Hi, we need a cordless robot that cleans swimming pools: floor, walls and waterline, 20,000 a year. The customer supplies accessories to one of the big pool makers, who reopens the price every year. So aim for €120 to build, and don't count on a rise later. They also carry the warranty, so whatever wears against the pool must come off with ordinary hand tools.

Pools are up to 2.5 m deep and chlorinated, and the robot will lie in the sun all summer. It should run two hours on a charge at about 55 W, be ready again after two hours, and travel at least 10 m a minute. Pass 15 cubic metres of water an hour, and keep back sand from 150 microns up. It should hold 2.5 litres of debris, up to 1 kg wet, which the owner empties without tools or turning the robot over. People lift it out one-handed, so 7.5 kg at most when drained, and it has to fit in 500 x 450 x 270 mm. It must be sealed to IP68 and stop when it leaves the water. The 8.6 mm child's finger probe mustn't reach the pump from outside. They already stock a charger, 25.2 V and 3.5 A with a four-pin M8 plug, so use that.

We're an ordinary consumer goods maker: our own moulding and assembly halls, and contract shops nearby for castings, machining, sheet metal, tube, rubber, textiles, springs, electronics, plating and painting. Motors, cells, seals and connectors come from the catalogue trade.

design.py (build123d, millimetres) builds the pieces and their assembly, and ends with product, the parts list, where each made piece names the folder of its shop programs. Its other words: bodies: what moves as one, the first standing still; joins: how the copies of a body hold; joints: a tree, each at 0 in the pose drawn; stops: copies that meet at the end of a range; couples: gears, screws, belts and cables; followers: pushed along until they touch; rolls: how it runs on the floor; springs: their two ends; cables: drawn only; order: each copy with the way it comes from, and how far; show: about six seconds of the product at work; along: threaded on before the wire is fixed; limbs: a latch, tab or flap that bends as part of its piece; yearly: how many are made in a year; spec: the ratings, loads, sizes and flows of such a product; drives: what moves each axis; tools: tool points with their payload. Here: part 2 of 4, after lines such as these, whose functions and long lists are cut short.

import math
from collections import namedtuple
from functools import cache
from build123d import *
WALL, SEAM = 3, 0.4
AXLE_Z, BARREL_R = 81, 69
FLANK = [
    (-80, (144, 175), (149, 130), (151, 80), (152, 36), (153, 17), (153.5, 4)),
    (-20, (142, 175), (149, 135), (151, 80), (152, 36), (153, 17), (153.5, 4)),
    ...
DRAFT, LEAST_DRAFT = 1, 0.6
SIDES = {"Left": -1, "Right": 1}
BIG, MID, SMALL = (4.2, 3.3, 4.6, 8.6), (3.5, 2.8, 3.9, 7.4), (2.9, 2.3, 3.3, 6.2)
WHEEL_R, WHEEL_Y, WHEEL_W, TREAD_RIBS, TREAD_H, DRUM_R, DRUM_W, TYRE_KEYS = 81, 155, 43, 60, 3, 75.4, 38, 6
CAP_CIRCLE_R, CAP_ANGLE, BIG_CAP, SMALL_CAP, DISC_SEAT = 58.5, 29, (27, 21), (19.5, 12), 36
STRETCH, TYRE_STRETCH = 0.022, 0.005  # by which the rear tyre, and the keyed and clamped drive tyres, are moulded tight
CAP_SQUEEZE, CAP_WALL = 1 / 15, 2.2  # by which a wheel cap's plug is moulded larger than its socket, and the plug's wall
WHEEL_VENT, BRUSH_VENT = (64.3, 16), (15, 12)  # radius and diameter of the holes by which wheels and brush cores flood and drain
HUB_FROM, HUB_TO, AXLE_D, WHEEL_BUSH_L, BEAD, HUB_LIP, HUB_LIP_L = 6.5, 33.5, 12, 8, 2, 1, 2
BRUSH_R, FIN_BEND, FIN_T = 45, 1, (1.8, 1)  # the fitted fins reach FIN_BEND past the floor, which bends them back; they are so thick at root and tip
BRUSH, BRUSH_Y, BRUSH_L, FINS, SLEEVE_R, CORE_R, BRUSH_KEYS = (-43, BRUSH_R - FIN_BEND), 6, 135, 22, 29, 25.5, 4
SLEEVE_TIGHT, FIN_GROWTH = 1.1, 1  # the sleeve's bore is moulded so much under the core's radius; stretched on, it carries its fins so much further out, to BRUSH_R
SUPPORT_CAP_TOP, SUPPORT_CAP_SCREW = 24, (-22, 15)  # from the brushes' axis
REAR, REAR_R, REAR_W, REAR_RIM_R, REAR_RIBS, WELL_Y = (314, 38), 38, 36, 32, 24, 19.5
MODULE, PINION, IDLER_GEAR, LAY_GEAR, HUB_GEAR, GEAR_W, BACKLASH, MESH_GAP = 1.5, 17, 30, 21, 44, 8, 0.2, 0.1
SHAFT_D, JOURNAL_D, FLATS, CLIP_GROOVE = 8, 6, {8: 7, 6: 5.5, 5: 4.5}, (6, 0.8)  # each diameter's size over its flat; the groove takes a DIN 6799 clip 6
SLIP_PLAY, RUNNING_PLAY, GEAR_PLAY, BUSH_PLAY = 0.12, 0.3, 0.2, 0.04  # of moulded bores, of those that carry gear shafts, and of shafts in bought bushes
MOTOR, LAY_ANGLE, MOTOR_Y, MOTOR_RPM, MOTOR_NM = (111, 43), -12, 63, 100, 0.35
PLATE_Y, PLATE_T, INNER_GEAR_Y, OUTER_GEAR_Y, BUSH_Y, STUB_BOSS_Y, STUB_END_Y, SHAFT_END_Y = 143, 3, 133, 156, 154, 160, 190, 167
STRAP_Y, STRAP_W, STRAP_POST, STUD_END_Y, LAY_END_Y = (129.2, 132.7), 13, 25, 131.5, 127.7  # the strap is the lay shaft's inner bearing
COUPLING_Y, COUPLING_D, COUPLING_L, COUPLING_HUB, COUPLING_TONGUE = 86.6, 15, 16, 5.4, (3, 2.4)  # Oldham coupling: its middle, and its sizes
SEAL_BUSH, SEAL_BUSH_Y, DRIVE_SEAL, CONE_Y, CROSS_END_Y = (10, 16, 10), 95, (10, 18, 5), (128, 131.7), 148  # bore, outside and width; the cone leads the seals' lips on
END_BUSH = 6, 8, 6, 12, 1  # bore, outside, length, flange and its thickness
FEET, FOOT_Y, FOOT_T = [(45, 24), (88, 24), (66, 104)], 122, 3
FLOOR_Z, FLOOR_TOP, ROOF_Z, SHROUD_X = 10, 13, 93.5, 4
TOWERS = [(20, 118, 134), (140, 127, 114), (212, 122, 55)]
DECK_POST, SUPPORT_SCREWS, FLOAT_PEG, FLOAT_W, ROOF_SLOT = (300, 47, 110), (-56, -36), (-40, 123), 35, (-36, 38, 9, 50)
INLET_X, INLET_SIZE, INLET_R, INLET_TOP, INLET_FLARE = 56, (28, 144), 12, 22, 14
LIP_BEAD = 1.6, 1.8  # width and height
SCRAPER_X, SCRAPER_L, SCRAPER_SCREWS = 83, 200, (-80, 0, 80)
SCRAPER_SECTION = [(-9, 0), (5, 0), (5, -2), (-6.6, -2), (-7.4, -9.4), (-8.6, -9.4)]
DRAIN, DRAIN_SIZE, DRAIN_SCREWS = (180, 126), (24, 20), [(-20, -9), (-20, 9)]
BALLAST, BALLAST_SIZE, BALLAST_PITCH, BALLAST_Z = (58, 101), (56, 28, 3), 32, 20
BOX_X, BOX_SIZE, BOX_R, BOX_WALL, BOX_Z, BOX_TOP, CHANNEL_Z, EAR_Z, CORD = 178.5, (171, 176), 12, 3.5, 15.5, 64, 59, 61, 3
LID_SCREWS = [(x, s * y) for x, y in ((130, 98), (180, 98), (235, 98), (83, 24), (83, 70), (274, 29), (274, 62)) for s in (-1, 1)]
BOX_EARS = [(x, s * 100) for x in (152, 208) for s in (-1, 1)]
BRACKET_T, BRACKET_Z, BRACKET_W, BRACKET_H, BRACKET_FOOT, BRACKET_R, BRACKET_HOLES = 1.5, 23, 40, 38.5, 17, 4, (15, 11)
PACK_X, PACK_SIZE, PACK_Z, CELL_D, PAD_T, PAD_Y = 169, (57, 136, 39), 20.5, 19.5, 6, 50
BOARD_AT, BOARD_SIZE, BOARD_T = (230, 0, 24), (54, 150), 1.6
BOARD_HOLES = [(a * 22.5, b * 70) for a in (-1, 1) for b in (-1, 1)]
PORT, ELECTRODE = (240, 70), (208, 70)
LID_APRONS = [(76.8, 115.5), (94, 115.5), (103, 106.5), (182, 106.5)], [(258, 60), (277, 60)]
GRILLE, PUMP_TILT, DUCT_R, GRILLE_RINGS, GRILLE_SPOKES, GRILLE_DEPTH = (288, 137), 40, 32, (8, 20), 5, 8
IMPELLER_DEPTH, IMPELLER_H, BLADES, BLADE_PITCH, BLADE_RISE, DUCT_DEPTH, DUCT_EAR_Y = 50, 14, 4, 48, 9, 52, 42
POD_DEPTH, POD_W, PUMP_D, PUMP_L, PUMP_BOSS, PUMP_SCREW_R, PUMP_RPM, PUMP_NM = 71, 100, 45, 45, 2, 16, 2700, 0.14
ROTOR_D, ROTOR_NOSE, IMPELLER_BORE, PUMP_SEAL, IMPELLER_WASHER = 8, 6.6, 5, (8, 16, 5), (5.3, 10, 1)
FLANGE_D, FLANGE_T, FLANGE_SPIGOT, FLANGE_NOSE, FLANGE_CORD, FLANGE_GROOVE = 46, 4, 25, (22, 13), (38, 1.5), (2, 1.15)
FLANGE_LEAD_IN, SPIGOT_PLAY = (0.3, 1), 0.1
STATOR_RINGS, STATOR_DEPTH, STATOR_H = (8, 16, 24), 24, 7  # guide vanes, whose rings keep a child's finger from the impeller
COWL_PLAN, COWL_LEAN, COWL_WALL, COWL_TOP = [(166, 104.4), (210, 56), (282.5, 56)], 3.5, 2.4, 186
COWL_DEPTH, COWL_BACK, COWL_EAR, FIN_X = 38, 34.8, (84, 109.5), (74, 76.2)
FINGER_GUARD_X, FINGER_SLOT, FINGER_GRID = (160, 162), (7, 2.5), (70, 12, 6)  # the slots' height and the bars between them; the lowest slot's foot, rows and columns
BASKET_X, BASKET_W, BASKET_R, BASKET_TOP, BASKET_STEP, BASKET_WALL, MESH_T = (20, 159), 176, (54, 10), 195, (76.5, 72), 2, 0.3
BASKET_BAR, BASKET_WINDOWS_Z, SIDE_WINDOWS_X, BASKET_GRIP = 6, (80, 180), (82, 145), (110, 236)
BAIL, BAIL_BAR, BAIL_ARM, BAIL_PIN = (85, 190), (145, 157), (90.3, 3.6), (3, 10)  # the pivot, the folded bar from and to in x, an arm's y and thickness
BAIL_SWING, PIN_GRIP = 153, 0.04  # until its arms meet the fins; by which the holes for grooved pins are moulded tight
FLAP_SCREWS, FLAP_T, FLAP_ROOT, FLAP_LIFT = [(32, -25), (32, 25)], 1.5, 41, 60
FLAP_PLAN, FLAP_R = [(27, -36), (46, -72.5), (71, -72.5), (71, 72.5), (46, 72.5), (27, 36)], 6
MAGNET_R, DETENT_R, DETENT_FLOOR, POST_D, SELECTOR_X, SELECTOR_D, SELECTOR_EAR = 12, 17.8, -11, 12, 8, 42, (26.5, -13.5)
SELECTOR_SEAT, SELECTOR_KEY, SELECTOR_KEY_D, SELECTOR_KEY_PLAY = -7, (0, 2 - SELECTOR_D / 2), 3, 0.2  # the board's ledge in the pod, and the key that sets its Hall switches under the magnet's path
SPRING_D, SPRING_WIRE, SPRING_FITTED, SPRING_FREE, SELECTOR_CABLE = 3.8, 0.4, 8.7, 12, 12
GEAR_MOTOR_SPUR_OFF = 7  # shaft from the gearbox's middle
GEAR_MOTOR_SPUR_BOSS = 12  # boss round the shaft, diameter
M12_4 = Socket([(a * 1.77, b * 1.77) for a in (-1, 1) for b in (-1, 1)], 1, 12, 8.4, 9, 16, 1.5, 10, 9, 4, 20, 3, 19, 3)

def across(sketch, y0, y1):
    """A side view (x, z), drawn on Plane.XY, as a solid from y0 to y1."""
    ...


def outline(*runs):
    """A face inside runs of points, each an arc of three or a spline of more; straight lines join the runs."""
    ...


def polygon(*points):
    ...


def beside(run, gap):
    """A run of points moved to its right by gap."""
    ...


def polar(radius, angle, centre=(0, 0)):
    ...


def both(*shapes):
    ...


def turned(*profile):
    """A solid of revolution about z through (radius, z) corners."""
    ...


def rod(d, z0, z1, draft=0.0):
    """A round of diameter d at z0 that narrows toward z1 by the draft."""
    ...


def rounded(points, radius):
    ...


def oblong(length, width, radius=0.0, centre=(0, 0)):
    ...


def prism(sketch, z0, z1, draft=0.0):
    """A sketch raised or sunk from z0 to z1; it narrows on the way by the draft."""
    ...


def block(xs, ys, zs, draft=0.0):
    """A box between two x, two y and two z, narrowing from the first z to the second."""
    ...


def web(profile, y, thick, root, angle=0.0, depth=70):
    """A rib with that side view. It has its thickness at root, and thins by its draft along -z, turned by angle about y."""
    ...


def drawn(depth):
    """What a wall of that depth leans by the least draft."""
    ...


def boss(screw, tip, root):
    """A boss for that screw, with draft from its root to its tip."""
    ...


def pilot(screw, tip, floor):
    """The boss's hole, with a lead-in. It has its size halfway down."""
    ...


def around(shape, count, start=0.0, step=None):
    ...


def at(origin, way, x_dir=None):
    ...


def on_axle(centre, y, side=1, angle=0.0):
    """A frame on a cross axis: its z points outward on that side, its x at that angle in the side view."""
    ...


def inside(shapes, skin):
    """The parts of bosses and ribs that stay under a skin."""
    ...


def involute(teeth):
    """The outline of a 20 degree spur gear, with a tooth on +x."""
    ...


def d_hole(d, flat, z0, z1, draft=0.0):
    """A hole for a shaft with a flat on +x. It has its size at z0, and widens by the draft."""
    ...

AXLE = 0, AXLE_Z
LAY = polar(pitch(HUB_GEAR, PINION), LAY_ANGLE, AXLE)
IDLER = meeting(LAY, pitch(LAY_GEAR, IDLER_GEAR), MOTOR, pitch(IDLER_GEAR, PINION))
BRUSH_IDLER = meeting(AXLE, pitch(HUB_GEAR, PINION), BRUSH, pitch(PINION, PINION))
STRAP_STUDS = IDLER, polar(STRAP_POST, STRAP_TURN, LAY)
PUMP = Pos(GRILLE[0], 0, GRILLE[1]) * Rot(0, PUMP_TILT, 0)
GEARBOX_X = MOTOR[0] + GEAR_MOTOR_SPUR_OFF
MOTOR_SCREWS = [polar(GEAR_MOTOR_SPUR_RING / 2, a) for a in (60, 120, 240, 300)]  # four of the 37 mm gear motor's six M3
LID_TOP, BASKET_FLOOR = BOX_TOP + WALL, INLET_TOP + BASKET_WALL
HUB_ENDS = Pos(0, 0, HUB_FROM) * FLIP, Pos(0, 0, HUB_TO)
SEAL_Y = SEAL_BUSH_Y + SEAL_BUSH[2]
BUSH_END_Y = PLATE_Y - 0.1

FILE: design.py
def make_detent_spring():
    return ring(SPRING_D - 2 * SPRING_WIRE, SPRING_D, SPRING_FITTED)


def make_potting():
    r = SELECTOR_D / 2
    with BuildPart() as resin:
        add(turned((0, SELECTOR_SEAT - BOARD_T), (r - 1.8, SELECTOR_SEAT - BOARD_T), (r - 1.66, -14), (0, -14)))
        add(Pos(SELECTOR_CABLE, 0) * rod(5, -15, -8), mode=Mode.SUBTRACT)
    return resin.part


# ---------------------------------------------------------------- wheels and brushes, along their own z
def drum_keys(grow=0.0):
    return around(block((DRUM_R - (3 if grow else 1.5), DRUM_R + 0.8 + grow), (-2 - grow, 2 + grow), (1, 30 + grow), 0.6), TYRE_KEYS, 30)


@cache
def make_wheel():
    teeth = OUTER_GEAR_Y - WHEEL_Y + 1
    step, dish, r, seat = teeth + GEAR_W, 17, DRUM_R, WHEEL_BUSH_L + 0.2
    with BuildPart() as wheel:
        add(turned((r + 1.6, 0), (r + 1.6, 1.2), (r + 0.2, 1.2), (r - 0.2, DRUM_W), (r - 2.4, DRUM_W), (r - 2.6, dish + WALL), (32.8, dish + WALL), (32.6, step + WALL), (10.9, step + WALL), (10.6, HUB_TO), (8.4, HUB_TO), (8, HUB_TO - 0.5), (8, HUB_TO - seat), (7.7, HUB_TO - seat), (7.5, HUB_FROM + seat), (8, HUB_FROM + seat), (8, HUB_FROM + 0.5), (8.4, HUB_FROM), (10.8, HUB_FROM), (10.9, step), (35, step), (35.2, dish), (r - 2.5, dish), (r - 2.2, 0)))
        add(prism(involute(HUB_GEAR), teeth, step) - rod(58, 0, step + 1, DRAFT))
        add(drum_keys())
        add(around(block((9.5, 34), (-0.9, 0.9), (step + 1, 26), 0.6), 6) + around(block((33.5, r - 1.3), (-0.9, 0.9), (dish + 1, 27), 0.6), 6))
        add(around(Pos(CAP_CIRCLE_R, 0) * boss(MID, DISC_SEAT, dish + 1), 3))
        add(around(Pos(CAP_CIRCLE_R, 0) * pilot(MID, DISC_SEAT, dish + 3), 3), mode=Mode.SUBTRACT)
        add([end * key_notch() for end in HUB_ENDS], mode=Mode.SUBTRACT)
        add(around(Pos(WHEEL_VENT[0], 0) * rod(WHEEL_VENT[1], dish - 1, dish + WALL + 1), 6, 30), mode=Mode.SUBTRACT)
    return wheel.part


def ribbed_tyre(bore_r, tip_r, count, z0, z1, rib, bore=()):
    root = tip_r - TREAD_H
    with BuildPart() as tyre:
        add(turned((bore_r + 0.2, z0), (root + 0.2, z0), (root - 0.2, z1), *(bore or [(bore_r - 0.2, z1)])))
        section = polygon((root - 1, -rib * 0.7), (tip_r, -rib / 2), (tip_r, rib / 2), (root - 1, rib * 0.7))
        add(around(prism(section, z0, z1, 0.55), count))
    return tyre.part


@cache
def make_tyre():
    with BuildPart() as tyre:
        r, bore = DRUM_R - 0.4, DRUM_R * (1 - TYRE_STRETCH)
        bead = [(r, WHEEL_W), (r - 0.1, DRUM_W + BEAD), (r - 2.2, DRUM_W + BEAD), (r - 2.1, DRUM_W), (bore - 0.2, DRUM_W)]  # the disc clamps it on the drum
        add(ribbed_tyre(bore, WHEEL_R, TREAD_RIBS, 1.2, WHEEL_W, 3.6, bead))
        add(drum_keys(0.1), mode=Mode.SUBTRACT)
    return tyre.part


@cache
def make_wheel_disc():
    face, r = WHEEL_W - 2, DRUM_R - 0.6
    with BuildPart() as disc:
        add(turned((0, face - WALL), (r - 4, face - WALL), (r - 3.9, face - 5), (r - 2.2, face - 5), (r - 2.1, DRUM_W + 0.85 * BEAD), (r, DRUM_W + 0.85 * BEAD), (r - 0.1, WHEEL_W), (69, WHEEL_W), (68, face), (0, face)))
        spoke = outline([(9, -6), (33, -1.5), (56, -8.5)], [(CAP_CIRCLE_R, 9), (33, 10.5), (9, 4)])
        add(around(prism(spoke, face - 1, face + 1.2), 3))
        add([rod(BIG_CAP[0], face - 1, WHEEL_W), *around(Pos(CAP_CIRCLE_R, 0) * rod(SMALL_CAP[0], face - 1, WHEEL_W), 3)])
        add(around(Pos(CAP_CIRCLE_R, 0) * rod(SMALL_CAP[1] + 4, DISC_SEAT, face - 1, -DRAFT), 3))
        socket = lambda d, floor: turned((0, floor), (d / 2 - 0.15, floor), (d / 2, WHEEL_W - 2.8), (d / 2, WHEEL_W + 1), (0, WHEEL_W + 1))
        add([socket(BIG_CAP[1], face - WALL), *around(Pos(CAP_CIRCLE_R, 0) * socket(SMALL_CAP[1], DISC_SEAT + WALL), 3)], mode=Mode.SUBTRACT)
        add(around(Pos(CAP_CIRCLE_R, 0) * rod(MID[2], 30, 50), 3), mode=Mode.SUBTRACT)
    return disc.part


def wheel_cap(d, hole):
    r = hole / 2 * (1 + CAP_SQUEEZE)
    with BuildPart() as cap:
        add(turned((0, 2), (d / 2 - 0.4, 2), (d / 2, 1.6), (d / 2, 0), (r, 0), (r, -2.6), (hole / 2 - 0.2, -3.8), (r - CAP_WALL + 0.1, -3.8), (r - CAP_WALL, 0), (0, 0)))
    return cap.part


def make_hub_cap():
    return wheel_cap(*BIG_CAP)


def make_screw_cap():
    return wheel_cap(*SMALL_CAP)


def make_rear_wheel():
    r, half, bore = REAR_RIM_R, REAR_W / 2, (SHAFT_D + RUNNING_PLAY) / 2
    mouth = bore + drawn(half - 2.5)
    with BuildPart() as wheel:
        add(turned((r + 1.5, -half), (r + 1.5, 1.2 - half), (r + 0.2, 1.2 - half), (r - 0.2, half), (r - 2.2, half), (r - 2.5, 1.25), (6.8, 1.25), (6.5, half + 1), (mouth, half + 1), (bore, 3.5), (bore, -3.5), (mouth, -half - 1), (6.5, -half - 1), (6.8, -1.25), (r - 2.5, -1.25), (r - 2.2, -half)))
    return wheel.part


def make_rear_tyre():
    return ribbed_tyre(REAR_RIM_R * (1 - STRETCH), REAR_R, REAR_RIBS, 1.2 - REAR_W / 2, REAR_W / 2, 3.4)


def brush_keys(bore, grow=0.0):
    return around(block((bore - 1.6 - grow, bore + 2.3), (-1.6 - grow, 1.6 + grow), (0, BRUSH_L / 2), 0.55), BRUSH_KEYS)


@cache
def make_brush_sleeve():
    """As moulded, before it is stretched on its hubs. Symmetric about z = 0, with draft toward both ends."""
    half, bore, root, tip = BRUSH_L / 2, CORE_R - SLEEVE_TIGHT, SLEEVE_R - FIN_GROWTH, BRUSH_R - FIN_GROWTH
    with BuildPart() as sleeve:
        add(turned((bore - drawn(half), 0), (root + drawn(half), 0), (root, half), (CORE_R + 0.05, half), (CORE_R, half - HUB_LIP_L), (bore, half - HUB_LIP_L)))
        thick, thin = (t / 2 for t in FIN_T)
        add(around(prism(polygon((root - 1, -thick), (tip, -thin), (tip, thin), (root - 1, thick)), 0, half), FINS))
        add(brush_keys(bore))
        mirror(about=Plane.XY)
    return sleeve.part


def make_brush_hub():  # half of a brush's core; its nose leads it into the tight sleeve, and its lip stops it
    half, r, dish = BRUSH_L / 2, CORE_R, 54
    with BuildPart() as hub:
        add(turned((r - drawn(half) - SLEEVE_TIGHT, 0.3), (r - drawn(half), 5), (r, half - HUB_LIP_L), (r + HUB_LIP, half - HUB_LIP_L), (r + HUB_LIP - 0.05, half), (r - 2, half), (r - 2.2, dish + 2.2), (6.6, dish + 2.2), (6.4, half + 0.2), (0, half + 0.2), (0, dish - 3), (6.5, dish - 3), (6.6, dish), (r - 3.7, dish), (r - 3.1, 0.3)))
        add(around(block((CORE_R - 3.8, CORE_R - 1), (-3.6, 3.6), (dish + 1, half), DRAFT), BRUSH_KEYS))
        add(around(block((5.5, r - 1.2), (-0.8, 0.8), (dish + 1, half - 3), 0.6), BRUSH_KEYS, 45))
        add(brush_keys(r, 0.15), mode=Mode.SUBTRACT)
        add(d_hole(SHAFT_D + SLIP_PLAY, FLATS[SHAFT_D] + SLIP_PLAY, dish - 4, half + 1, LEAST_DRAFT), mode=Mode.SUBTRACT)
        add(around(Pos(BRUSH_VENT[0], 0) * rod(BRUSH_VENT[1], dish - 1, dish + 3), BRUSH_KEYS), mode=Mode.SUBTRACT)
    return hub.part


def cap_screws():
    """A frame under each screw head of the centre support's cap."""
    x, y = SUPPORT_CAP_SCREW
    return [at((x, way * y, 0), (-1, 0, 0)) for way in (-1, 1)]


def cap_room(draft):
    """What the cap takes of the centre support."""
    return [block((-40, 0), (-40, SUPPORT_CAP_TOP), (0, way * 7), draft) for way in (-1, 1)]


@cache
def support_body():
    """Centre support and cap as one, drawn in the side view, about the brushes' axis."""
    top, half, spots = ROOF_Z - BRUSH[1], BRUSH_Y - 1, [x - BRUSH[0] for x in SUPPORT_SCREWS]
    shape = outline([polar(27, a) for a in (170, 270, 370)], [(16, top)], [(-21, top)], [(-23, top - 12)])
    with BuildPart() as support:
        add([prism(shape, 0, way * half, DRAFT) for way in (-1, 1)])
        hollow = outline([polar(24.5, a) for a in (170, 270, 370)], [(16.5, top - 17)], [(-20.5, top - 17)])
        add([prism(hollow, way * 1.5, way * 6, -DRAFT) for way in (-1, 1)], mode=Mode.SUBTRACT)
        gaps = [(spots[0] + 3.7, spots[1] - 3.7, 0, 0), (spots[1] + 3.7, 14, 0, 2.8), (-19.2, spots[0] - 3.7, 1.8, 0)]  # from and to at the top, and how much wider below
        pockets = [polygon((a - left, top - 15), (b + right, top - 15), (b, top - 2.2), (a, top - 2.2)) for a, b, left, right in gaps]
        add([prism(pocket, way * 1.5, way * 6, -DRAFT) for pocket in pockets for way in (-1, 1)], mode=Mode.SUBTRACT)
        add([rod(11.6, 0, way * (BRUSH_Y - 0.5), DRAFT) for way in (-1, 1)])
        add([rod(JOURNAL_D + RUNNING_PLAY, 0, way * 7, -LEAST_DRAFT) for way in (-1, 1)], mode=Mode.SUBTRACT)
        add([seat * rod(MID[3], 0, SUPPORT_CAP_SCREW[0] - 13.5) for seat in cap_screws()])
    return support.part


def make_centre_support(screw_holes=True):
    with BuildPart() as support:
        add(support_body())
        add(cap_room(-LEAST_DRAFT), mode=Mode.SUBTRACT)
        if screw_holes:
            add(support_cores() + cap_pilots(), mode=Mode.SUBTRACT)
    return support.part


def make_support_cap(screw_holes=True):
    with BuildPart() as cap:
        add(support_body())
        add(Part() + cap_room(LEAST_DRAFT), mode=Mode.INTERSECT)
        if screw_holes:
            add(cap_cores(), mode=Mode.SUBTRACT)
    return cap.part


def cap_pilots(reach=1):
    return [seat * Pos(0, 0, SUPPORT_CAP_SCREW[0]) * rod(MID[1] - 0.15, -11.5, reach, -LEAST_DRAFT) for seat in cap_screws()]


def cap_cores(reach=8):
    r, end = MID[3] / 2 - 0.1, SUPPORT_CAP_SCREW[0] - 1
    return [seat * turned((0, end), (MID[2] / 2 - 0.1, end), (MID[2] / 2 + 0.15, 0), (r, 0), (r + drawn(reach), reach), (0, reach)) for seat in cap_screws()]


def support_cores(reach=1):
    return [at((x - BRUSH[0], ROOF_Z - BRUSH[1], 0), (0, 1, 0)) * rod(MID[1] - 0.15, -14.5, reach, -LEAST_DRAFT) for x in SUPPORT_SCREWS]


# ---------------------------------------------------------------- gears, bushes and shafts
def spur_gear(teeth, keyed):
    r = MODULE * (teeth / 2 - 1.25) - 2.2
    with BuildPart() as gear:
        add(prism(involute(teeth), 0, GEAR_W))
        add([turned((6.2, z), (r, z), (r - 0.1, z + way * 2.7), (6.3, z + way * 2.7)) for z, way in ((0, 1), (GEAR_W, -1))], mode=Mode.SUBTRACT)
        add(d_hole(SHAFT_D + SLIP_PLAY, FLATS[SHAFT_D] + SLIP_PLAY, -1, GEAR_W + 1) if keyed else rod(SHAFT_D + 0.06 + RUNNING_PLAY, -1, GEAR_W + 1), mode=Mode.SUBTRACT)
    return gear.part


def make_pinion():
    return spur_gear(PINION, True)


def make_lay_gear():
    return spur_gear(LAY_GEAR, True)


def make_drive_idler():
    return spur_gear(IDLER_GEAR, False)


def make_brush_idler():
    return spur_gear(PINION, False)


def flanged_bush(bore, outside, length, flange, lip, play):
    """Seat and bore are straight for 7 mm, and have draft beyond. A key under the flange stops it from turning."""
    r, seat, eased_by = (bore + play) / 2, outside / 2 + 0.045, drawn(length - 5)
    with BuildPart() as bush:
        add(turned((r + 0.4, lip), (flange / 2, lip), (flange / 2, 0), (seat, 0), (seat, -7), (seat - 0.3, -length), (r + 0.4, -length), (r + eased_by, 0.3 - length), (r, lip - 7.4), (r, lip - 0.4)))
        add(block((seat - 0.8, flange / 2 - 0.2), (-1.2, 1.2), (0.5, -2), DRAFT))
    return bush.part


def key_notch():
    """For a bush's key, in the mouth of its bore."""
    return block((4, 11.5), (-1.35, 1.35), (0.5, -2.3), DRAFT)


def make_shaft_bush():
    return flanged_bush(SHAFT_D, 12, BUSH_Y - BUSH_END_Y, 15, 1.6, GEAR_PLAY)


def make_wheel_bush():
    return flanged_bush(AXLE_D, 16, WHEEL_BUSH_L, 20, 1.2, RUNNING_PLAY)


def make_lay_strap():
    """It sits on the idler's stud, at its origin, and on a post of the plate, and carries the lay shaft between them."""
    (inner, outer), lay = STRAP_Y, math.dist(IDLER, LAY)
    studs = Location(), Pos(lay + STRAP_POST, 0)
    with BuildPart() as strap:
        add(prism(oblong(lay + STRAP_POST + STRAP_W, STRAP_W, STRAP_W / 2 - 0.5, ((lay + STRAP_POST) / 2, 0)), outer, inner, DRAFT))
        add(Pos(lay, 0) * rod(JOURNAL_D + 5, inner + 1, LAY_END_Y, DRAFT))
        r = (JOURNAL_D + GEAR_PLAY) / 2
        add(Pos(lay, 0) * turned((0, outer), (r + 0.3, outer), (r, outer - 0.3), (r, LAY_END_Y), (0, LAY_END_Y)), mode=Mode.SUBTRACT)
        add([stud * hole for stud in studs for hole in (rod(SHAFT_D, STUD_END_Y, outer + 1, -3), rod(MID[2], inner - 1, outer))], mode=Mode.SUBTRACT)
    return strap.part


# A shaft is its steps (diameter, from, to), its flats (diameter, from, to) and the starts of its clips' grooves, in y. A gap between two steps is a cone.
BRUSH_END_Y = BRUSH_Y + BRUSH_L
OUTER_CLIP_Y, INNER_CLIP_Y, REAR_CLIP_Y = OUTER_GEAR_Y + GEAR_W + 0.2, BUSH_END_Y - 1, WELL_Y + 3.6
INNER_GEAR_END, COUPLING_END = INNER_GEAR_Y + GEAR_W, COUPLING_Y + COUPLING_L / 2
INNER_FLAT, OUTER_FLAT, COUPLING_SEAT = (SHAFT_D, INNER_GEAR_Y, INNER_GEAR_END), (SHAFT_D, OUTER_GEAR_Y, SHAFT_END_Y), (JOURNAL_D, COUPLING_END - COUPLING_HUB, COUPLING_END)

SHAFTS = {
    "brush_shaft": ([(JOURNAL_D, 0.5, BRUSH_Y - 0.2), (SHAFT_D, BRUSH_Y - 0.2, SHAFT_END_Y)], [(SHAFT_D, BRUSH_Y - 0.2, BRUSH_END_Y + 0.2), OUTER_FLAT], [INNER_CLIP_Y, OUTER_CLIP_Y]),
    "lay_shaft": ([(JOURNAL_D, LAY_END_Y, INNER_GEAR_Y), (SHAFT_D, INNER_GEAR_Y, SHAFT_END_Y)], [INNER_FLAT, OUTER_FLAT], [INNER_CLIP_Y, OUTER_CLIP_Y]),
    "cross_shaft": ([COUPLING_SEAT, (SEAL_BUSH[0] - BUSH_PLAY, COUPLING_END, CONE_Y[0]), (SHAFT_D, CONE_Y[1], INNER_GEAR_END), (END_BUSH[0] - BUSH_PLAY, INNER_GEAR_END, CROSS_END_Y)], [COUPLING_SEAT, INNER_FLAT], []),
    "rear_axle": ([(SHAFT_D, -REAR_CLIP_Y - 3, REAR_CLIP_Y + 3)], [], [-REAR_CLIP_Y - CLIP_GROOVE[1], REAR_CLIP_Y]),
    "stub_axle": ([(15, PLATE_Y, PLATE_Y + 1.5), (AXLE_D + 0.08, PLATE_Y + 1.5, STUB_BOSS_Y), (AXLE_D, STUB_BOSS_Y, STUB_END_Y)], [], []),  # the middle step has a rolled straight knurl
}
END_CHAMFER, STUB_TAP, STUB_DRILL = 0.4, (5, 12), (4.2, 15)


def shaft(name):
    steps, flats, grooves = SHAFTS[name]
    edge = [p for d, a, b in steps for p in ((d / 2, a), (d / 2, b))]
    (r0, z0), (r1, z1) = edge[0], edge[-1]
    with BuildPart() as bar:
        add(turned((0, z0), (r0 - END_CHAMFER, z0), (r0, z0 + END_CHAMFER), *edge[1:-1], (r1, z1 - END_CHAMFER), (r1 - END_CHAMFER, z1), (0, z1)))
        for d, *zs in flats:
            add(block((FLATS[d] - d / 2, d), (-d, d), zs), mode=Mode.SUBTRACT)
        for z in grooves:
            add(rod(20, z, z + CLIP_GROOVE[1]) - rod(CLIP_GROOVE[0], z - 1, z + 2), mode=Mode.SUBTRACT)
    return bar.part


def make_brush_shaft():
    return shaft("brush_shaft")


def make_lay_shaft():
    return shaft("lay_shaft")


def make_rear_axle():
    return shaft("rear_axle")


def make_cross_shaft():
    return shaft("cross_shaft")


def make_stub_axle():
    with BuildPart() as bar:
        add(shaft("stub_axle"))
        add([rod(d, STUB_END_Y - depth, STUB_END_Y + 1) for d, depth in (STUB_TAP, STUB_DRILL)], mode=Mode.SUBTRACT)
    return bar.part


# The plate's reamed bores: centre, diameter, from and to in y
END_BUSH_Y = INNER_GEAR_END + 0.3 + END_BUSH[4]
PLATE_BORES = [(AXLE, AXLE_D, PLATE_Y + 1.5, STUB_BOSS_Y), (LAY, 12, PLATE_Y, BUSH_Y), (BRUSH, 12, PLATE_Y, BUSH_Y), (MOTOR, END_BUSH[1], END_BUSH_Y, CROSS_END_Y)]


def side_plate(screw_holes):
    face, gear_face, lean = PLATE_Y + PLATE_T, INNER_GEAR_END + 0.3, drawn(PLATE_Y + 1 - FOOT_Y)
    rim = [polar(r, a, AXLE) for r, a in ((75, 55), (76, 90), (75, 125), (71, 150), (67, 180), (67.5, 220), (67.5, 262))]
    with BuildPart() as plate:
        add(across(outline(rim, [(126, FLOOR_TOP + LIP_BEAD[1] + 0.5)], [(126, 66)], [(94, 100)], [(67, 122)]), PLATE_Y, face))
        add(on_axle(AXLE, 0) * rod(19.6, face - 1, STUB_BOSS_Y, 0.6))
        add([on_axle(AXLE, 0) * rib for rib in around(block((8.5, 26), (-1, 1), (face - 1, BUSH_Y), 0.6), 6, 15)])
        add([on_axle(centre, 0) * rod(17.6, face - 1, BUSH_Y, 0.6) for centre in (LAY, BRUSH)])
        add(on_axle(BRUSH_IDLER, 0) * turned((0, face - 1), (6.7, face - 1), (6.5, OUTER_GEAR_Y - 0.2), (4.03, OUTER_GEAR_Y - 0.2), (3.94, OUTER_CLIP_Y), (0, OUTER_CLIP_Y)))
        add([on_axle(centre, 0) * turned((0, face - 1), (6, face - 1), (6, gear_face), (4.03, gear_face), (3.93, STUD_END_Y), (0, STUD_END_Y)) for centre in STRAP_STUDS])
        add(on_axle(MOTOR, 0) * rod(END_BUSH[1] + 5.4, END_BUSH_Y, CROSS_END_Y))
        for x, z in FEET:  # feet, each with two gussets
            foot = at((x, 0, z), (0, -1, 0), (1, 0, 0))
            add(foot * block((-8, 8), (-lean, FOOT_T + lean), (-PLATE_Y - 1, 6 - FOOT_Y), LEAST_DRAFT))
            wedge = Pos(x, 0, z + FOOT_T - 1) * Rot(0, 0, 90) * across(polygon((PLATE_Y + 1, 0), (PLATE_Y + 1, 9), (FOOT_Y, 0)), -9, 9)
            add(inside([foot * block((dx - 1.2, dx + 1.2), (0, 14), (-PLATE_Y - 2, 1 - FOOT_Y), LEAST_DRAFT) for dx in (-6.3, 6.3)], wedge))
        add([on_axle(centre, 0) * rod(d, 130, 170) for centre, d, *_ in PLATE_BORES] + [on_axle(AXLE, 0) * rod(15.3, 130, PLATE_Y + 1.5), *plate_notches()], mode=Mode.SUBTRACT)
        add([on_axle(BRUSH_IDLER, 0) * pilot(MID, OUTER_CLIP_Y, OUTER_GEAR_Y - 4), *(on_axle(centre, 0) * pilot(MID, STUD_END_Y, PLATE_Y + 1.5) for centre in STRAP_STUDS)], mode=Mode.SUBTRACT)
        add([on_axle(BRUSH_IDLER, 0) * rod(8, PLATE_Y - 1, OUTER_GEAR_Y - 3, DRAFT), on_axle(IDLER, 0) * rod(6.4, face + 1, PLATE_Y + 0.5)], mode=Mode.SUBTRACT)
        if screw_holes:
            add(plate_cores(), mode=Mode.SUBTRACT)
    return plate.part


def plate_notches(side=1):
    return [on_axle(centre, BUSH_Y, side) * key_notch() for centre in (LAY, BRUSH)]


def plate_cores(side=1, start=15):
    return [Pos(x, side * FOOT_Y) * rod(MID[2], start, z + FOOT_T + 1) for x, z in FEET]


def make_right_plate(screw_holes=True):
    return side_plate(screw_holes)


def make_left_plate(screw_holes=True):
    with BuildPart() as plate:
        add(side_plate(screw_holes))
        mirror(about=Plane.XZ, mode=Mode.REPLACE)
    return plate.part


# ---------------------------------------------------------------- chassis and what lies on it but for its lip
def post(x, y, top, screw):
    """A post for a screw from above, cored from below."""
    return Pos(x, y) * rod(screw[3] - 0.4, top, FLOOR_TOP - 1, -DRAFT), Pos(x, y) * (pilot(screw, top, top - 11) + rod(screw[1] + 0.8, top - 10, FLOOR_Z - 1, -DRAFT))


def whole(*runs):
    """A plan whose right half is given."""
    return outline(*runs, *([(x, -y) for x, y in run[::-1]] for run in runs[::-1]))


def inlet_plan(grow):
    return oblong(INLET_SIZE[0] + 2 * grow, INLET_SIZE[1] + 2 * grow, INLET_R + grow, (INLET_X, 0))


def make_chassis(axle_hole=True):
    heel = [(282, FLOOR_Z), (303, 13.5), (321, 24), (333.5, 42), (340, 67)]
    lip, walls = [(x, row[-1][0] + 2 * SEAM + LIP_BEAD[0]) for x, *row in FLANK if x > 80], [(-70, PLATE_Y - 0.2), (100, PLATE_Y - 0.2), (278, 83.6), (296, 74.2), (320, 59.4), (346, 41)]
    roof, x = ROOF_Z + WALL, SHROUD_X
    bend = x - 28.5, roof - 31.5
    section = outline([(x + 1, FLOOR_Z)], heel, beside(heel, -2.8)[:0:-1] + [(282, FLOOR_TOP)], [(x + 1 + WALL, FLOOR_TOP)], [polar(31.5, a, bend) for a in (2, 46, 90)], [(-63.5, roof)], [(-64, ROOF_Z)], [polar(31.5 - WALL, a, bend) for a in (90, 46, 2)])
    arch = lambda r: outline([(REAR[0] + r + 0.6, FLOOR_Z - 2)], [polar(r, a, REAR) for a in (1, 90, 179)], [(REAR[0] - r - 0.6, FLOOR_Z - 2)])
    posts = [post(x, s * FOOT_Y, z, MID) for x, z in FEET for s in (-1, 1)] + [post(x, y, EAR_Z, MID) for x, y in BOX_EARS] + [post(DECK_POST[0], s * DECK_POST[1], DECK_POST[2], MID) for s in (-1, 1)]
    small = [(SCRAPER_X, y) for y in SCRAPER_SCREWS] + [(DRAIN[0] + dx, s * (DRAIN[1] + dy)) for dx, dy in DRAIN_SCREWS for s in (-1, 1)]
    weights = [(BALLAST[0] + a * BALLAST_PITCH / 2, s * BALLAST[1]) for a in (-1, 1) for s in (-1, 1)]
    with BuildPart() as chassis:
        add(across(section, -180, 180))
        add(prism(whole(*([p] for p in walls)), 0, 100, 0.6) + prism(whole([(2, PLATE_Y + PLATE_T)], [(84, PLATE_Y + PLATE_T)], lip), 0, FLOOR_TOP), mode=Mode.INTERSECT)
        bead = outline([(x, y - SEAM) for x, y in lip], [(x, y - SEAM - LIP_BEAD[0]) for x, y in lip[::-1]])
        add(both(prism(bead, FLOOR_TOP - 1, FLOOR_TOP + LIP_BEAD[1]) & block((lip[0][0] + 7, lip[-1][0] - 2), (0, 200), (0, 20))))
        tub = across(outline([(200, FLOOR_Z + 1)], beside(heel, -1), [(332, 84)], [(322, 130)], [(200, 130)]), -80, 80)
        well = lambda grow: across(arch(REAR_R + 3 + grow), -30, 30) & block((250, 380), (-WELL_Y - grow - 0.4, WELL_Y + grow + 0.4), (FLOOR_Z - 2, 90), 0.6)
        add(inside([well(WALL), *(body for body, _ in posts)], tub + block((0, 201), (-140, 140), (FLOOR_Z + 1, 130)) + block((199, 260), (-140, 140), (FLOOR_Z + 1, 130))))
        add([well(0), *(core for _, core in posts)], mode=Mode.SUBTRACT)
        add(both(*(Pos(x, y) * rod(13.6, z, FLOOR_TOP - 1, -0.7) for x, y, z in TOWERS)))
        add(both(*(Pos(x, y) * (rod(9, z - 3, FLOOR_Z - 1, -0.7) + rod(BIG[2], z - 4, z + 1)) for x, y, z in TOWERS)), mode=Mode.SUBTRACT)
        add(prism(inlet_plan(2.5), INLET_TOP, FLOOR_TOP - 1, -INLET_FLARE))
        add(prism(inlet_plan(0), INLET_TOP, FLOOR_Z - 1, -INLET_FLARE), mode=Mode.SUBTRACT)
        add(both(block((14, 72), (80, 82), (FLOOR_TOP - 1, INLET_TOP - 1), DRAFT), block((94, 250), (92, 94), (FLOOR_TOP - 1, 20), DRAFT), block((30, 100), (108, 110), (FLOOR_TOP - 1, 20), DRAFT)))
        add(both(*(block((a - 1, a + 1), (93, b), (FLOOR_TOP - 1, 24), DRAFT) for a, b in ((128, 140), (178, 110), (196, 134), (230, 122)))))
        add([Pos(spot) * boss(SMALL, 20, FLOOR_TOP - 1) for spot in small] + [Pos(spot) * boss(SMALL, BALLAST_Z, FLOOR_TOP - 1) for spot in weights])
        add([Pos(spot) * pilot(SMALL, FLOOR_Z, 21) for spot in small] + [Pos(spot) * pilot(SMALL, BALLAST_Z, 12) for spot in weights], mode=Mode.SUBTRACT)
        add(both(Pos(FLOAT_PEG) * turned((0, roof + 16), (1.6, roof + 16), (2, roof + 15), (2.2, roof - 1), (0, roof - 1))))
        slot_x, slot_y, *slot = ROOF_SLOT
        add(both(prism(oblong(*DRAIN_SIZE, 3, DRAIN), 5, 15), prism(oblong(*slot, 3, (slot_x, slot_y)), 90, 100)) + [Pos(x, 0) * rod(MID[2], 90, 100) for x in SUPPORT_SCREWS], mode=Mode.SUBTRACT)
        if axle_hole:
            add(axle_core(), mode=Mode.SUBTRACT)
    return chassis.part


def axle_core(reach=30):
    return on_axle(REAR, 0) * rod(SHAFT_D + 0.1, -30, reach)


def make_scraper():
    with BuildPart() as strip:
        add(across(polygon(*SCRAPER_SECTION), -SCRAPER_L / 2, SCRAPER_L / 2))
        add([Pos(0, y) * rod(SMALL[2], -3, 1) for y in SCRAPER_SCREWS], mode=Mode.SUBTRACT)
    return strip.part


def flat_piece(length, width, radius, centre, holes, d, thick, z=0):
    with BuildPart() as sheet:
        with BuildSketch(Plane.XY.offset(z)):
            with Locations(centre):
                RectangleRounded(length, width, radius)
            with Locations(*holes):
                Circle(d / 2, mode=Mode.SUBTRACT)
        extrude(amount=thick)
    return sheet.part


def make_drain_flap():
    return flat_piece(DRAIN_SIZE[0] + 18, DRAIN_SIZE[1] + 10, 4, (-5, 0), DRAIN_SCREWS, SMALL[2], FLAP_T)


def make_inlet_flap():
    with BuildPart() as flap:
        with BuildSketch(Plane.XY.offset(BASKET_FLOOR)):
            add(rounded(FLAP_PLAN, FLAP_R))
            with Locations(*FLAP_SCREWS):
                Circle(SMALL[2] / 2, mode=Mode.SUBTRACT)
        extrude(amount=FLAP_T)
    return flap.part


def make_ballast():
    return flat_piece(*BALLAST_SIZE[:2], 4, (0, 0), [(a * BALLAST_PITCH / 2, 0) for a in (-1, 1)], 4.5, BALLAST_SIZE[2])


def make_float(holes=True):
    """Closed-cell foam, drawn in the side view. It lies on the brushes' roof, round the front tower and over the plate's top foot."""
    roof, (foot_x, foot_z) = ROOF_Z + WALL, FEET[-1]
    notch = [(foot_x + way * 12, z) for way, z in ((-1, roof), (-1, foot_z + 14), (1, foot_z + 14), (1, roof))]
    shape = outline([polar(64, a, AXLE) for a in (90, 128, 180 - math.degrees(math.asin((roof - AXLE_Z) / 64)))], *([p] for p in [*notch, (125, roof), (125, 128), (100, 138), (70, 144)]))
    with BuildPart() as foam:
        add([prism(shape, 0, way * FLOAT_W / 2, 1.5) for way in (-1, 1)])
        if holes:
            add(float_cores(), mode=Mode.SUBTRACT)
    return foam.part


def float_cores(reach=1):
    upright = lambda x: Pos(x, ROOF_Z + WALL) * Rot(-90, 0, 0)
    return [upright(FLOAT_PEG[0]) * rod(4, -reach, 17), upright(TOWERS[0][0]) * prism(oblong(14.6, 24.6, 7), 50, -reach, -LEAST_DRAFT)]


# ---------------------------------------------------------------- sealed unit and pump
def box_plan(grow):
    return oblong(BOX_SIZE[0] + 2 * grow, BOX_SIZE[1] + 2 * grow, BOX_R + grow, (BOX_X, 0))


def bracket_screws():
    return [(GEARBOX_X + a * BRACKET_HOLES[0], s * (MOTOR_Y + BRACKET_HOLES[1])) for s in (-1, 1) for a in (-1, 1)]


def lid_lugs():
    """A frame at each of the lid's screws, whose x points to the box."""
    return [Pos(x, y) * Rot(0, 0, -math.copysign(90, y) if abs(y) > BOX_SIZE[1] / 2 else 180 * (x > BOX_X)) for x, y in LID_SCREWS]


def make_dry_box(seal_seats=True):
    floor, boards = BOX_Z + BOX_WALL, [(BOARD_AT[0] + x, y) for x, y in BOARD_HOLES]
    with BuildPart() as box:
        add([prism(box_plan(0), BOX_TOP, BOX_Z, DRAFT), prism(box_plan(6.2), BOX_TOP, CHANNEL_Z, DRAFT)])
        lug = boss(MID, BOX_TOP - 12, BOX_TOP), block((0, 7), (-3.4, 3.4), (BOX_TOP, CHANNEL_Z), DRAFT), block((2, 11.5), (-1.2, 1.2), (CHANNEL_Z + 1, BOX_TOP - 11.5), DRAFT)
        add([place * part for place in lid_lugs() for part in lug])
        add([prism(oblong(11, 14, 3, (x, y - math.copysign(2, y))), EAR_Z, BOX_TOP) for x, y in BOX_EARS])
        add(prism(box_plan(-BOX_WALL), BOX_TOP, floor, DRAFT), mode=Mode.SUBTRACT)
        add(prism(box_plan(3.9), BOX_TOP - 2.3, BOX_TOP + 1) - prism(box_plan(0), BOX_TOP - 3, BOX_TOP + 2), mode=Mode.SUBTRACT)  # the O-ring's groove
        add([Pos(spot) * pilot(MID, BOX_TOP, BOX_TOP - 13) for spot in LID_SCREWS] + [Pos(spot) * rod(MID[2], EAR_Z - 1, BOX_TOP + 1) for spot in BOX_EARS], mode=Mode.SUBTRACT)
        add([Pos(spot) * boss(SMALL, tip, BOX_Z + 1) for spot in bracket_screws() for tip in (BRACKET_Z, FLOOR_TOP)] + [Pos(spot) * boss(SMALL, tip, BOX_Z + 1) for spot in boards for tip in (BOARD_AT[2], FLOOR_TOP)])
        add([Pos(spot) * pilot(SMALL, BRACKET_Z, 14.4) for spot in bracket_screws()] + [Pos(spot) * pilot(SMALL, BOARD_AT[2], 15) for spot in boards], mode=Mode.SUBTRACT)
        add(Pos(BOX_X, 0) * rod(7, BOX_Z + 1, FLOOR_TOP, 3))  # the foot that takes the sprue
        length, width, _ = PACK_SIZE  # the pack's cradle; its long walls prop lid and floor apart against the water
        add([block((PACK_X - 20, PACK_X + 20), (y - 1, y + 1), (floor - 1, PACK_Z)) for y in (-50, -17, 17, 50)])
        add(both(block((PACK_X - 18, PACK_X + 18), (width / 2 + 0.2, width / 2 + 2.4), (floor - 1, 36), 0.6), *(block((PACK_X + a * (length / 2 + 0.3), PACK_X + a * (length / 2 + 3.5)), ys, (floor - 1, BOX_TOP - 0.1), 0.6) for a, ys in ((-1, (26, 61)), (1, (48, 72))))))
        if seal_seats:
            add(both(on_axle(MOTOR, 0) * rod(DRIVE_SEAL[1] + 5, BOX_SIZE[1] / 2 - 2.5, SEAL_Y + 2 * DRIVE_SEAL[2] + 1, LEAST_DRAFT)))
            add(both(on_axle(MOTOR, 0) * seal_bore()), mode=Mode.SUBTRACT)
    return box.part


def seal_bore():
    """Room for the coupling, then the seats of the bush and of two seals, on one core pin."""
    bush, seal, end = SEAL_BUSH[1] / 2, DRIVE_SEAL[1] / 2, SEAL_Y + 2 * DRIVE_SEAL[2]
    return turned((0, 80), (bush - drawn(SEAL_BUSH_Y - 80), 80), (bush, SEAL_BUSH_Y), (bush, SEAL_Y), (seal, SEAL_Y), (seal, end), (seal + 0.35, end + 1), (seal + 0.35, end + 2), (0, end + 2))


PUMP_SCREWS = [polar(PUMP_SCREW_R, 45 + 90 * k) for k in range(4)]
COWL_LEGS = [PUMP * Pos(0, side * DUCT_EAR_Y, -DUCT_DEPTH) for side in SIDES.values()]


def cowl_leg():
    return rod(2 * SMALL[0], 0, DUCT_DEPTH - POD_DEPTH - 1, -LEAST_DRAFT)


def pod(inset):
    """The lid's gable, whose rear slope carries the pump motor."""
    corners = [(PUMP * Pos(t, 0, -depth)).position for t, depth in ((45, POD_DEPTH + inset), (inset - 29, POD_DEPTH + inset), (inset - 29, 140))]
    return across(polygon(*((p.X, p.Z) for p in corners)), -60, 60) & block((150, 300), (inset - POD_W / 2, POD_W / 2 - inset), (BOX_TOP + (1 if not inset else -0.5), 110), 2)


def make_box_lid(pump_seat=True, drilled=True):
    with BuildPart() as lid:
        add([prism(box_plan(6.2), BOX_TOP, LID_TOP, DRAFT), *(place * prism(oblong(16, 13, 4.5, (3.3, 0)), BOX_TOP, LID_TOP, DRAFT) for place in lid_lugs()), pod(0)])
        aprons = [rounded([(x, -y) for x, y in corners] + corners[::-1], 3) for corners in LID_APRONS]  # the cowl stands on them
        add([prism(apron, BOX_TOP, LID_TOP, DRAFT) for apron in aprons] + both(Pos(COWL_EAR) * boss(MID, BOX_TOP - 9, BOX_TOP + 1)))
        add(prism(box_plan(-BOX_WALL - 0.3), BOX_TOP + 1, BOX_TOP - 2) - prism(box_plan(-BOX_WALL - 2.3), BOX_TOP + 2, BOX_TOP - 3) - block((240, 300), (-POD_W / 2, POD_W / 2), (50, 80)) - block((90, 145), (-80, 80), (50, 80)))  # its spigot
        add([block((x - 1, x + 1), (-86, 86), (LID_TOP - 1, BASKET_STEP[1] - 0.2), DRAFT) for x in (105, 128, 151)])  # the basket rests on these
        add(pod(WALL), mode=Mode.SUBTRACT)
        holes = [(spot, MID[2]) for spot in LID_SCREWS] + [(spot, 7.6) for spot in BOX_EARS[:2]] + [((x, s * y), d) for (x, y), d in ((PORT, M12_4.thread + 0.2), (ELECTRODE, 4.2)) for s in (-1, 1)]
        add([Pos(spot) * rod(d, BOX_TOP, LID_TOP, -LEAST_DRAFT) for spot, d in holes] + both(Pos(COWL_EAR) * pilot(MID, LID_TOP, BOX_TOP - 10)), mode=Mode.SUBTRACT)
        if pump_seat:
            add([place * cowl_leg() for place in COWL_LEGS])
        if pump_seat and drilled:
            add([place * rod(d, -depth, 1) for place, d, depth in lid_drillings()], mode=Mode.SUBTRACT)
    return lid.part


def lid_drillings():
    """The holes along the pump's axis: for the flange's spigot, the motor's screws and the cowl's. Each is its mouth, diameter and depth."""
    gable = PUMP * Pos(0, 0, -POD_DEPTH)
    return [(gable, FLANGE_SPIGOT, WALL + 0.5), *((gable * Pos(spot), 3.2, 5) for spot in PUMP_SCREWS), *((leg, SMALL[1], 10) for leg in COWL_LEGS)]


def make_pump_flange():
    """It stands on the motor's face, on heat-sink paste, and gives the motor's heat to the water. Its one bore takes the motor's boss and both seals."""
    r, spigot, bore, (nose_d, top), face = FLANGE_D / 2, (FLANGE_SPIGOT - SPIGOT_PLAY) / 2, PUMP_SEAL[1] / 2, FLANGE_NOSE, WALL + FLANGE_T
    (groove_w, groove_h), groove_d = FLANGE_GROOVE, FLANGE_CORD[0]
    with BuildPart() as flange:
        add(turned((bore, 0), (spigot - END_CHAMFER, 0), (spigot, END_CHAMFER), (spigot, WALL), (r, WALL), (r, face), (nose_d / 2, face), (nose_d / 2, top - END_CHAMFER), (nose_d / 2 - END_CHAMFER, top), (bore + FLANGE_LEAD_IN[0], top), (bore, top - FLANGE_LEAD_IN[1])))
        add(Pos(0, 0, WALL) * ring(groove_d, groove_d + 2 * groove_w, groove_h), mode=Mode.SUBTRACT)
        add([Pos(spot) * rod(3.2, 0, top) for spot in PUMP_SCREWS], mode=Mode.SUBTRACT)
    return flange.part


def make_motor_bracket():
    """The foot lies on z = 0 and points along +y; the motor's face is on y = 0."""
    t, mid = BRACKET_T, MOTOR[1] - BRACKET_Z
    with BuildPart() as bracket:
        add([block((-BRACKET_W / 2, BRACKET_W / 2), (0, BRACKET_FOOT), (0, t)), block((-BRACKET_W / 2, BRACKET_W / 2), (0, t), (0, BRACKET_H))])
        fillet(bracket.edges().filter_by(Axis.Z).group_by(Axis.Y)[-1] + bracket.edges().filter_by(Axis.Y).group_by(Axis.Z)[-1], BRACKET_R)
        fillet(bracket.edges().filter_by(Axis.X).sort_by_distance((0, 0, 0))[0], 2 * t)
        fillet(bracket.edges().filter_by(Axis.X).sort_by_distance((0, t, t))[0], t)
        add([Pos(a * BRACKET_HOLES[0], BRACKET_HOLES[1]) * rod(SMALL[2], -1, 3) for a in (-1, 1)] + [on_axle((x, mid + z), 0) * rod(3.3, -1, 2) for x, z in MOTOR_SCREWS], mode=Mode.SUBTRACT)
        with BuildSketch(Plane.XZ):
            with Locations((0, mid)):
                SlotCenterToCenter(2 * GEAR_MOTOR_SPUR_OFF, GEAR_MOTOR_SPUR_BOSS + 0.3)
        extrude(amount=-2, mode=Mode.SUBTRACT)
    return bracket.part


def make_pack_pad():
    with BuildPart() as pad:
        with BuildSketch():
            RectangleRounded(44, 26, 3)
        extrude(amount=PAD_T)
    return pad.part


def make_main_board():
    return flat_piece(*BOARD_SIZE, 3, (0, 0), BOARD_HOLES, 3.2, BOARD_T)


def make_impeller():
    """Its blades are left-handed, so that it pumps outward when it turns the way that tightens its nut."""
    with BuildPart() as impeller:
        add(rod(21, 0, IMPELLER_H, DRAFT))
        cuts = []
        for r, lifted in ((8.5, 0), (10.8, 0), (11.2, 1), (DUCT_R, 1)):  # blades of constant pitch, each on a gusset
            half = math.pi * r * BLADE_RISE / BLADE_PITCH
            cuts.append(Wire.make_polygon([(r, half, 0.5 * lifted), (r, -half, (0.5 + BLADE_RISE) * lifted), (r, -half, 2.6 + BLADE_RISE), (r, half, 2.6)]))
        add(around(Solid.make_loft(cuts, ruled=True) & rod(2 * DUCT_R - 2, -1, 20), BLADES))
        add([turned((5.4, -1), (8.3, -1), (8.1, IMPELLER_H - 2.5), (5.6, IMPELLER_H - 2.5)), d_hole(IMPELLER_BORE + SLIP_PLAY / 2, FLATS[IMPELLER_BORE] + SLIP_PLAY / 2, -1, 20, LEAST_DRAFT)], mode=Mode.SUBTRACT)
    return impeller.part


def cowl_body(inset):
    plan = whole(*([p] for p in [(60, COWL_PLAN[0][1]), *COWL_PLAN]))
    if inset:
        plan = Face(plan.wire().offset_2d(-inset, Kind.INTERSECTION))
    return prism(plan, LID_TOP, COWL_TOP - inset, COWL_LEAN) & PUMP * block((-250, COWL_BACK - inset), (-150, 150), (-COWL_DEPTH - inset, -250), -DRAFT)


def make_cowl():
    """Open below and in front, where the box's lid and the basket shut it. The impeller's duct rises from its slope."""
    r, top, roof, (x, y) = DUCT_R, DUCT_DEPTH - GRILLE_DEPTH - 0.6, DUCT_DEPTH - COWL_DEPTH, COWL_EAR
    mouth = PUMP * Pos(0, 0, -DUCT_DEPTH)
    foot, head = DUCT_DEPTH - STATOR_DEPTH, DUCT_DEPTH - STATOR_DEPTH + STATOR_H
    ear = block((x - 12, x + 8), (COWL_PLAN[0][1] - 1.4, y + 5.5), (LID_TOP, LID_TOP + WALL), DRAFT) - block((x - 14, x + 2), (y - 2, y + 2), (LID_TOP - 1, LID_TOP + 4), DRAFT)
    with BuildPart() as cowl:
        add([cowl_body(0), mouth * turned((0, 0), (r + 2.8, 0), (r + 2.2, top), (0, top)), *both(ear)])
        add(cowl_body(COWL_WALL), mode=Mode.SUBTRACT)
        add([block((0, FIN_X[1] + 0.2), (-120, 120), (0, 200)), prism(basket_plan(0.25), COWL_TOP - 5, COWL_TOP + 1, DRAFT)], mode=Mode.SUBTRACT)
        add(inside([mouth * turned((r + 1.2, 0), (r + 2.3, 0), (r + 2.55, roof - 1), (r - 0.5, roof - 1), (r - 0.5, 2))], cowl_body(COWL_WALL / 2)))
        add([leg * rod(9.6, 0, roof - 1, -DRAFT) for leg in COWL_LEGS])
        add(mouth * turned((0, -0.5), (r + 0.5, -0.5), (r + 0.1, 1.5), (r - 0.2, foot), (r, top), (0, top)), mode=Mode.SUBTRACT)
        add([mouth * turned((ring_r - 0.8, foot), (ring_r + 0.8, foot), (ring_r + 0.7, head), (ring_r - 0.7, head)) for ring_r in STATOR_RINGS])
        add([mouth * part for part in (rod(2 * STATOR_RINGS[0], foot, foot + 1.6), *around(block((STATOR_RINGS[0], r + 1), (-0.8, 0.8), (foot, head), 0.8), GRILLE_SPOKES, 180))])
        heads = [y for x, y in LID_SCREWS if x > BOX_X and abs(y) < POD_W / 2]  # the lid's rear screws stand in notches
        add([PUMP * block((COWL_BACK - 6, COWL_BACK + 4), (y - 3.8, y + 3.8), (-70, -58.5), DRAFT) for y in heads], mode=Mode.SUBTRACT)
        add([leg * hole for leg in COWL_LEGS for hole in (rod(6.2, WALL, top, -DRAFT), rod(SMALL[2], -1, 4))], mode=Mode.SUBTRACT)
    return cowl.part


def make_finger_guard():
    """It stands in the cowl behind the basket, and keeps fingers from the impeller when the basket is out."""
    (x0, x1), (slot, bar), (foot, rows, columns) = FINGER_GUARD_X, FINGER_SLOT, FINGER_GRID
    face = at((x0, 0, 0), (1, 0, 0), (0, 1, 0))
    with BuildPart() as fence:
        add(inside([block((x0, x1), (-120, 120), (LID_TOP + 0.3, COWL_TOP))], cowl_body(COWL_WALL)))
        for row in range(rows):
            z = foot + row * (slot + bar)
            reach = COWL_PLAN[0][1] - COWL_WALL - bar - (z + slot - LID_TOP) * math.tan(math.radians(COWL_LEAN))
            step = (2 * reach + bar) / columns
            add([face * block((k * step - reach, (k + 1) * step - reach - bar), (z, z + slot), (-1, 3), DRAFT) for k in range(columns)], mode=Mode.SUBTRACT)
    return fence.part


# ---------------------------------------------------------------- basket
def basket_plan(grow):
    x0, x1, half = BASKET_X[0] - grow, BASKET_X[1] + grow, BASKET_W / 2 + grow
    with BuildSketch() as plan:
        add(oblong(x1 - x0, 2 * half, centre=((x0 + x1) / 2, 0)))
        for end, radius in zip((0, -1), BASKET_R):
            fillet(plan.vertices().group_by(Axis.X)[end], radius + grow)
    return plan.sketch


def basket_walls():
    """Each mesh wall: a frame on its inside face, z outward and y up, with its width and its columns of windows."""
    z, lean = sum(BASKET_WINDOWS_Z) / 2, math.tan(math.radians(DRAFT))
    less = BASKET_WALL + (BASKET_TOP - z) * lean
    frame = lambda x, y, dx, dy: at((x - dx * less, y - dy * less, z), (dx, dy, -lean), (-dy, dx, 0))
    x0, x1 = SIDE_WINDOWS_X
    return [(frame(BASKET_X[1], 0, 1, 0), 146, 4), *((frame((x0 + x1) / 2, side * BASKET_W / 2, 0, side), x1 - x0, 2) for side in (1, -1))]


MESH_H = BASKET_WINDOWS_Z[1] - BASKET_WINDOWS_Z[0]


def panes(width, height, columns, rows=2):
    w, h = (width + BASKET_BAR) / columns, (height + BASKET_BAR) / rows
    return [oblong(w - BASKET_BAR, h - BASKET_BAR, 3, ((i - (columns - 1) / 2) * w, (j - (rows - 1) / 2) * h)) for i in range(columns) for j in range(rows)]


def mesh(width, height):
    with BuildPart() as cloth:
        with BuildSketch():
            RectangleRounded(width + 8, height + 8, 3)
        extrude(amount=MESH_T)
    return cloth.part


def make_rear_mesh():
    return mesh(basket_walls()[0][1], MESH_H)


def make_side_mesh():
    return mesh(basket_walls()[1][1], MESH_H)


def bail_cores(d, reach=BASKET_W / 2 + 6):
    return both(on_axle(BAIL, 0) * rod(d, BASKET_W / 2 - 4, reach))


def basket_fin():
    """It shuts the way between the basket's side and the cowl."""
    lean = lambda angle, z: (z - LID_TOP) * math.tan(math.radians(angle))
    root, tip = BASKET_W / 2 - BASKET_WALL / 2 - lean(DRAFT, BASKET_TOP), COWL_PLAN[0][1]
    shape = polygon(*((y + lean(angle, z), z) for y, angle, z in ((root, DRAFT, BOX_TOP), (tip, -COWL_LEAN, BOX_TOP), (tip, -COWL_LEAN, COWL_TOP), (root, DRAFT, COWL_TOP))))
    return Rot(0, 0, 90) * across(shape, -100, 0) & Rot(90, 0, 0) * block(FIN_X, (0, 250), (2 - root, -110), LEAST_DRAFT)

def make_basket(windows=True):
    (step_x, step_z), floor = BASKET_STEP, BASKET_FLOOR
    step = lambda grow: across(polygon((step_x - grow, step_z + grow), (step_x - grow - 1, 10), (200, 10), (200, step_z + grow)), -100, 100)
    with BuildPart() as basket:
        add(prism(basket_plan(0), BASKET_TOP, INLET_TOP, DRAFT) - step(0))
        add(prism(basket_plan(-BASKET_WALL), BASKET_TOP, floor, DRAFT) - step(BASKET_WALL), mode=Mode.SUBTRACT)
        add(prism(inlet_plan(-0.2), INLET_TOP + 1, INLET_TOP - 3, 5))  # the spigot in the chassis's inlet
        add(prism(inlet_plan(-2), floor + 1, INLET_TOP - 4, -DRAFT), mode=Mode.SUBTRACT)
        add([Pos(spot) * boss(SMALL, INLET_TOP - 8, INLET_TOP + 1) for spot in FLAP_SCREWS])
        add([Pos(spot) * pilot(SMALL, floor, INLET_TOP - 6.8) for spot in FLAP_SCREWS], mode=Mode.SUBTRACT)
        if windows:
            add(both(basket_fin()))
            add([place * prism(pane, -1, 3) for place, width, columns in basket_walls() for pane in panes(width, MESH_H, columns)] + bail_cores(BAIL_PIN[0] + RUNNING_PLAY), mode=Mode.SUBTRACT)
    return basket.part


def make_basket_lid():
    """It lies in the basket's mouth and lifts off by its grip. The shut hood holds lid and basket down by that grip."""
    top, (x, z) = BASKET_TOP + BASKET_WALL, BASKET_GRIP
    with BuildPart() as lid:
        add(prism(basket_plan(0), BASKET_TOP, top))
        add(prism(basket_plan(-BASKET_WALL - 0.5), top - 1, BASKET_TOP - 3) - prism(basket_plan(-BASKET_WALL - 2.1), top, BASKET_TOP - 4))
        add(prism(oblong(24, 13, 5, (x, 0)), top - 1, z, 1.5))
        add(prism(oblong(20.4, 9.4, 3.2, (x, 0)), BASKET_TOP - 1, z - 1.8, 1.5), mode=Mode.SUBTRACT)
    return lid.part


def make_bail(pin_holes=True):
    """The full basket hangs from it by two pins. Folded, it lies on the lid."""
    (front, back), (y, thick), seat = BAIL_BAR, BAIL_ARM, BASKET_TOP + BASKET_WALL
    top = seat + WALL
    arm = outline([polar(3.8, a, BAIL) for a in (125, 200, 275)], [(back, top - 7)], [(back, top)], [(BAIL[0] + 11, top)])
    with BuildPart() as bail:
        add(both(web(arm, y, thick, (back - 30, top))))
        add(prism(whole([(front - 8, y)], [(back - 0.5, y)]) - oblong(40, 2 * y - 1, 12, (front - 20, 0)), seat, top))
        add(block((front, front + 2.2), (-45, 45), (top, top + 6), DRAFT))
        if pin_holes:
            add(bail_cores(BAIL_PIN[0] - PIN_GRIP), mode=Mode.SUBTRACT)
    return bail.part


# ---------------------------------------------------------------- bought parts
def pan_screw(d, length, head, high, point):
    with BuildPart() as screw:
        add(turned((0, high), (head * 0.33, high), (head / 2, high * 0.55), (head / 2, 0), (d / 2, 0), (d / 2, point - length), (max(d / 2 - point, d / 10), -length), (0, -length)))
        add([Rot(0, 0, a) * block((-d / 2, d / 2), (-d / 9, d / 9), (high * 0.45, high + 1)) for a in (0, 90)], mode=Mode.SUBTRACT)
    return screw.part


def tapping_screw(d, length):
    return pan_screw(d, length, 1.89 * d, 0.83 * d, 0.8 * d)


def ring(bore, outside, thick):
    with BuildPart() as washer:
        Cylinder(outside / 2, thick, align=(Align.CENTER, Align.CENTER, Align.MIN))
        Hole(bore / 2)
    return washer.part


def hexagon(flats, z0, z1):
    return prism(polygon(*(polar(flats / math.sqrt(3), a) for a in range(0, 360, 60))), z0, z1)


def nut(d, flats, high):
    with BuildPart() as body:
        add(hexagon(flats, 0, high))
        Hole(d / 2)
    return body.part


def make_lock_nut():
    with BuildPart() as body:
        add(hexagon(8, 0, 4.7) & turned((0, 0), (4, 0), (4.65, 0.5), (4.65, 4.2), (4, 4.7), (0, 4.7)))
        add(turned((0, 4.7), (3.75, 4.7), (3.75, 5.6), (3.2, 6.2), (0, 6.2)))
        Hole(2.5)
    return body.part


def make_clip():
    with BuildPart() as clip:
        add(ring(CLIP_GROOVE[0], 12, 0.7))
        add(prism(polygon((0, -2.7), (2, -2.7), (7, -3.4), (7, 3.4), (2, 2.7), (0, 2.7)), -1, 2), mode=Mode.SUBTRACT)
    return clip.part
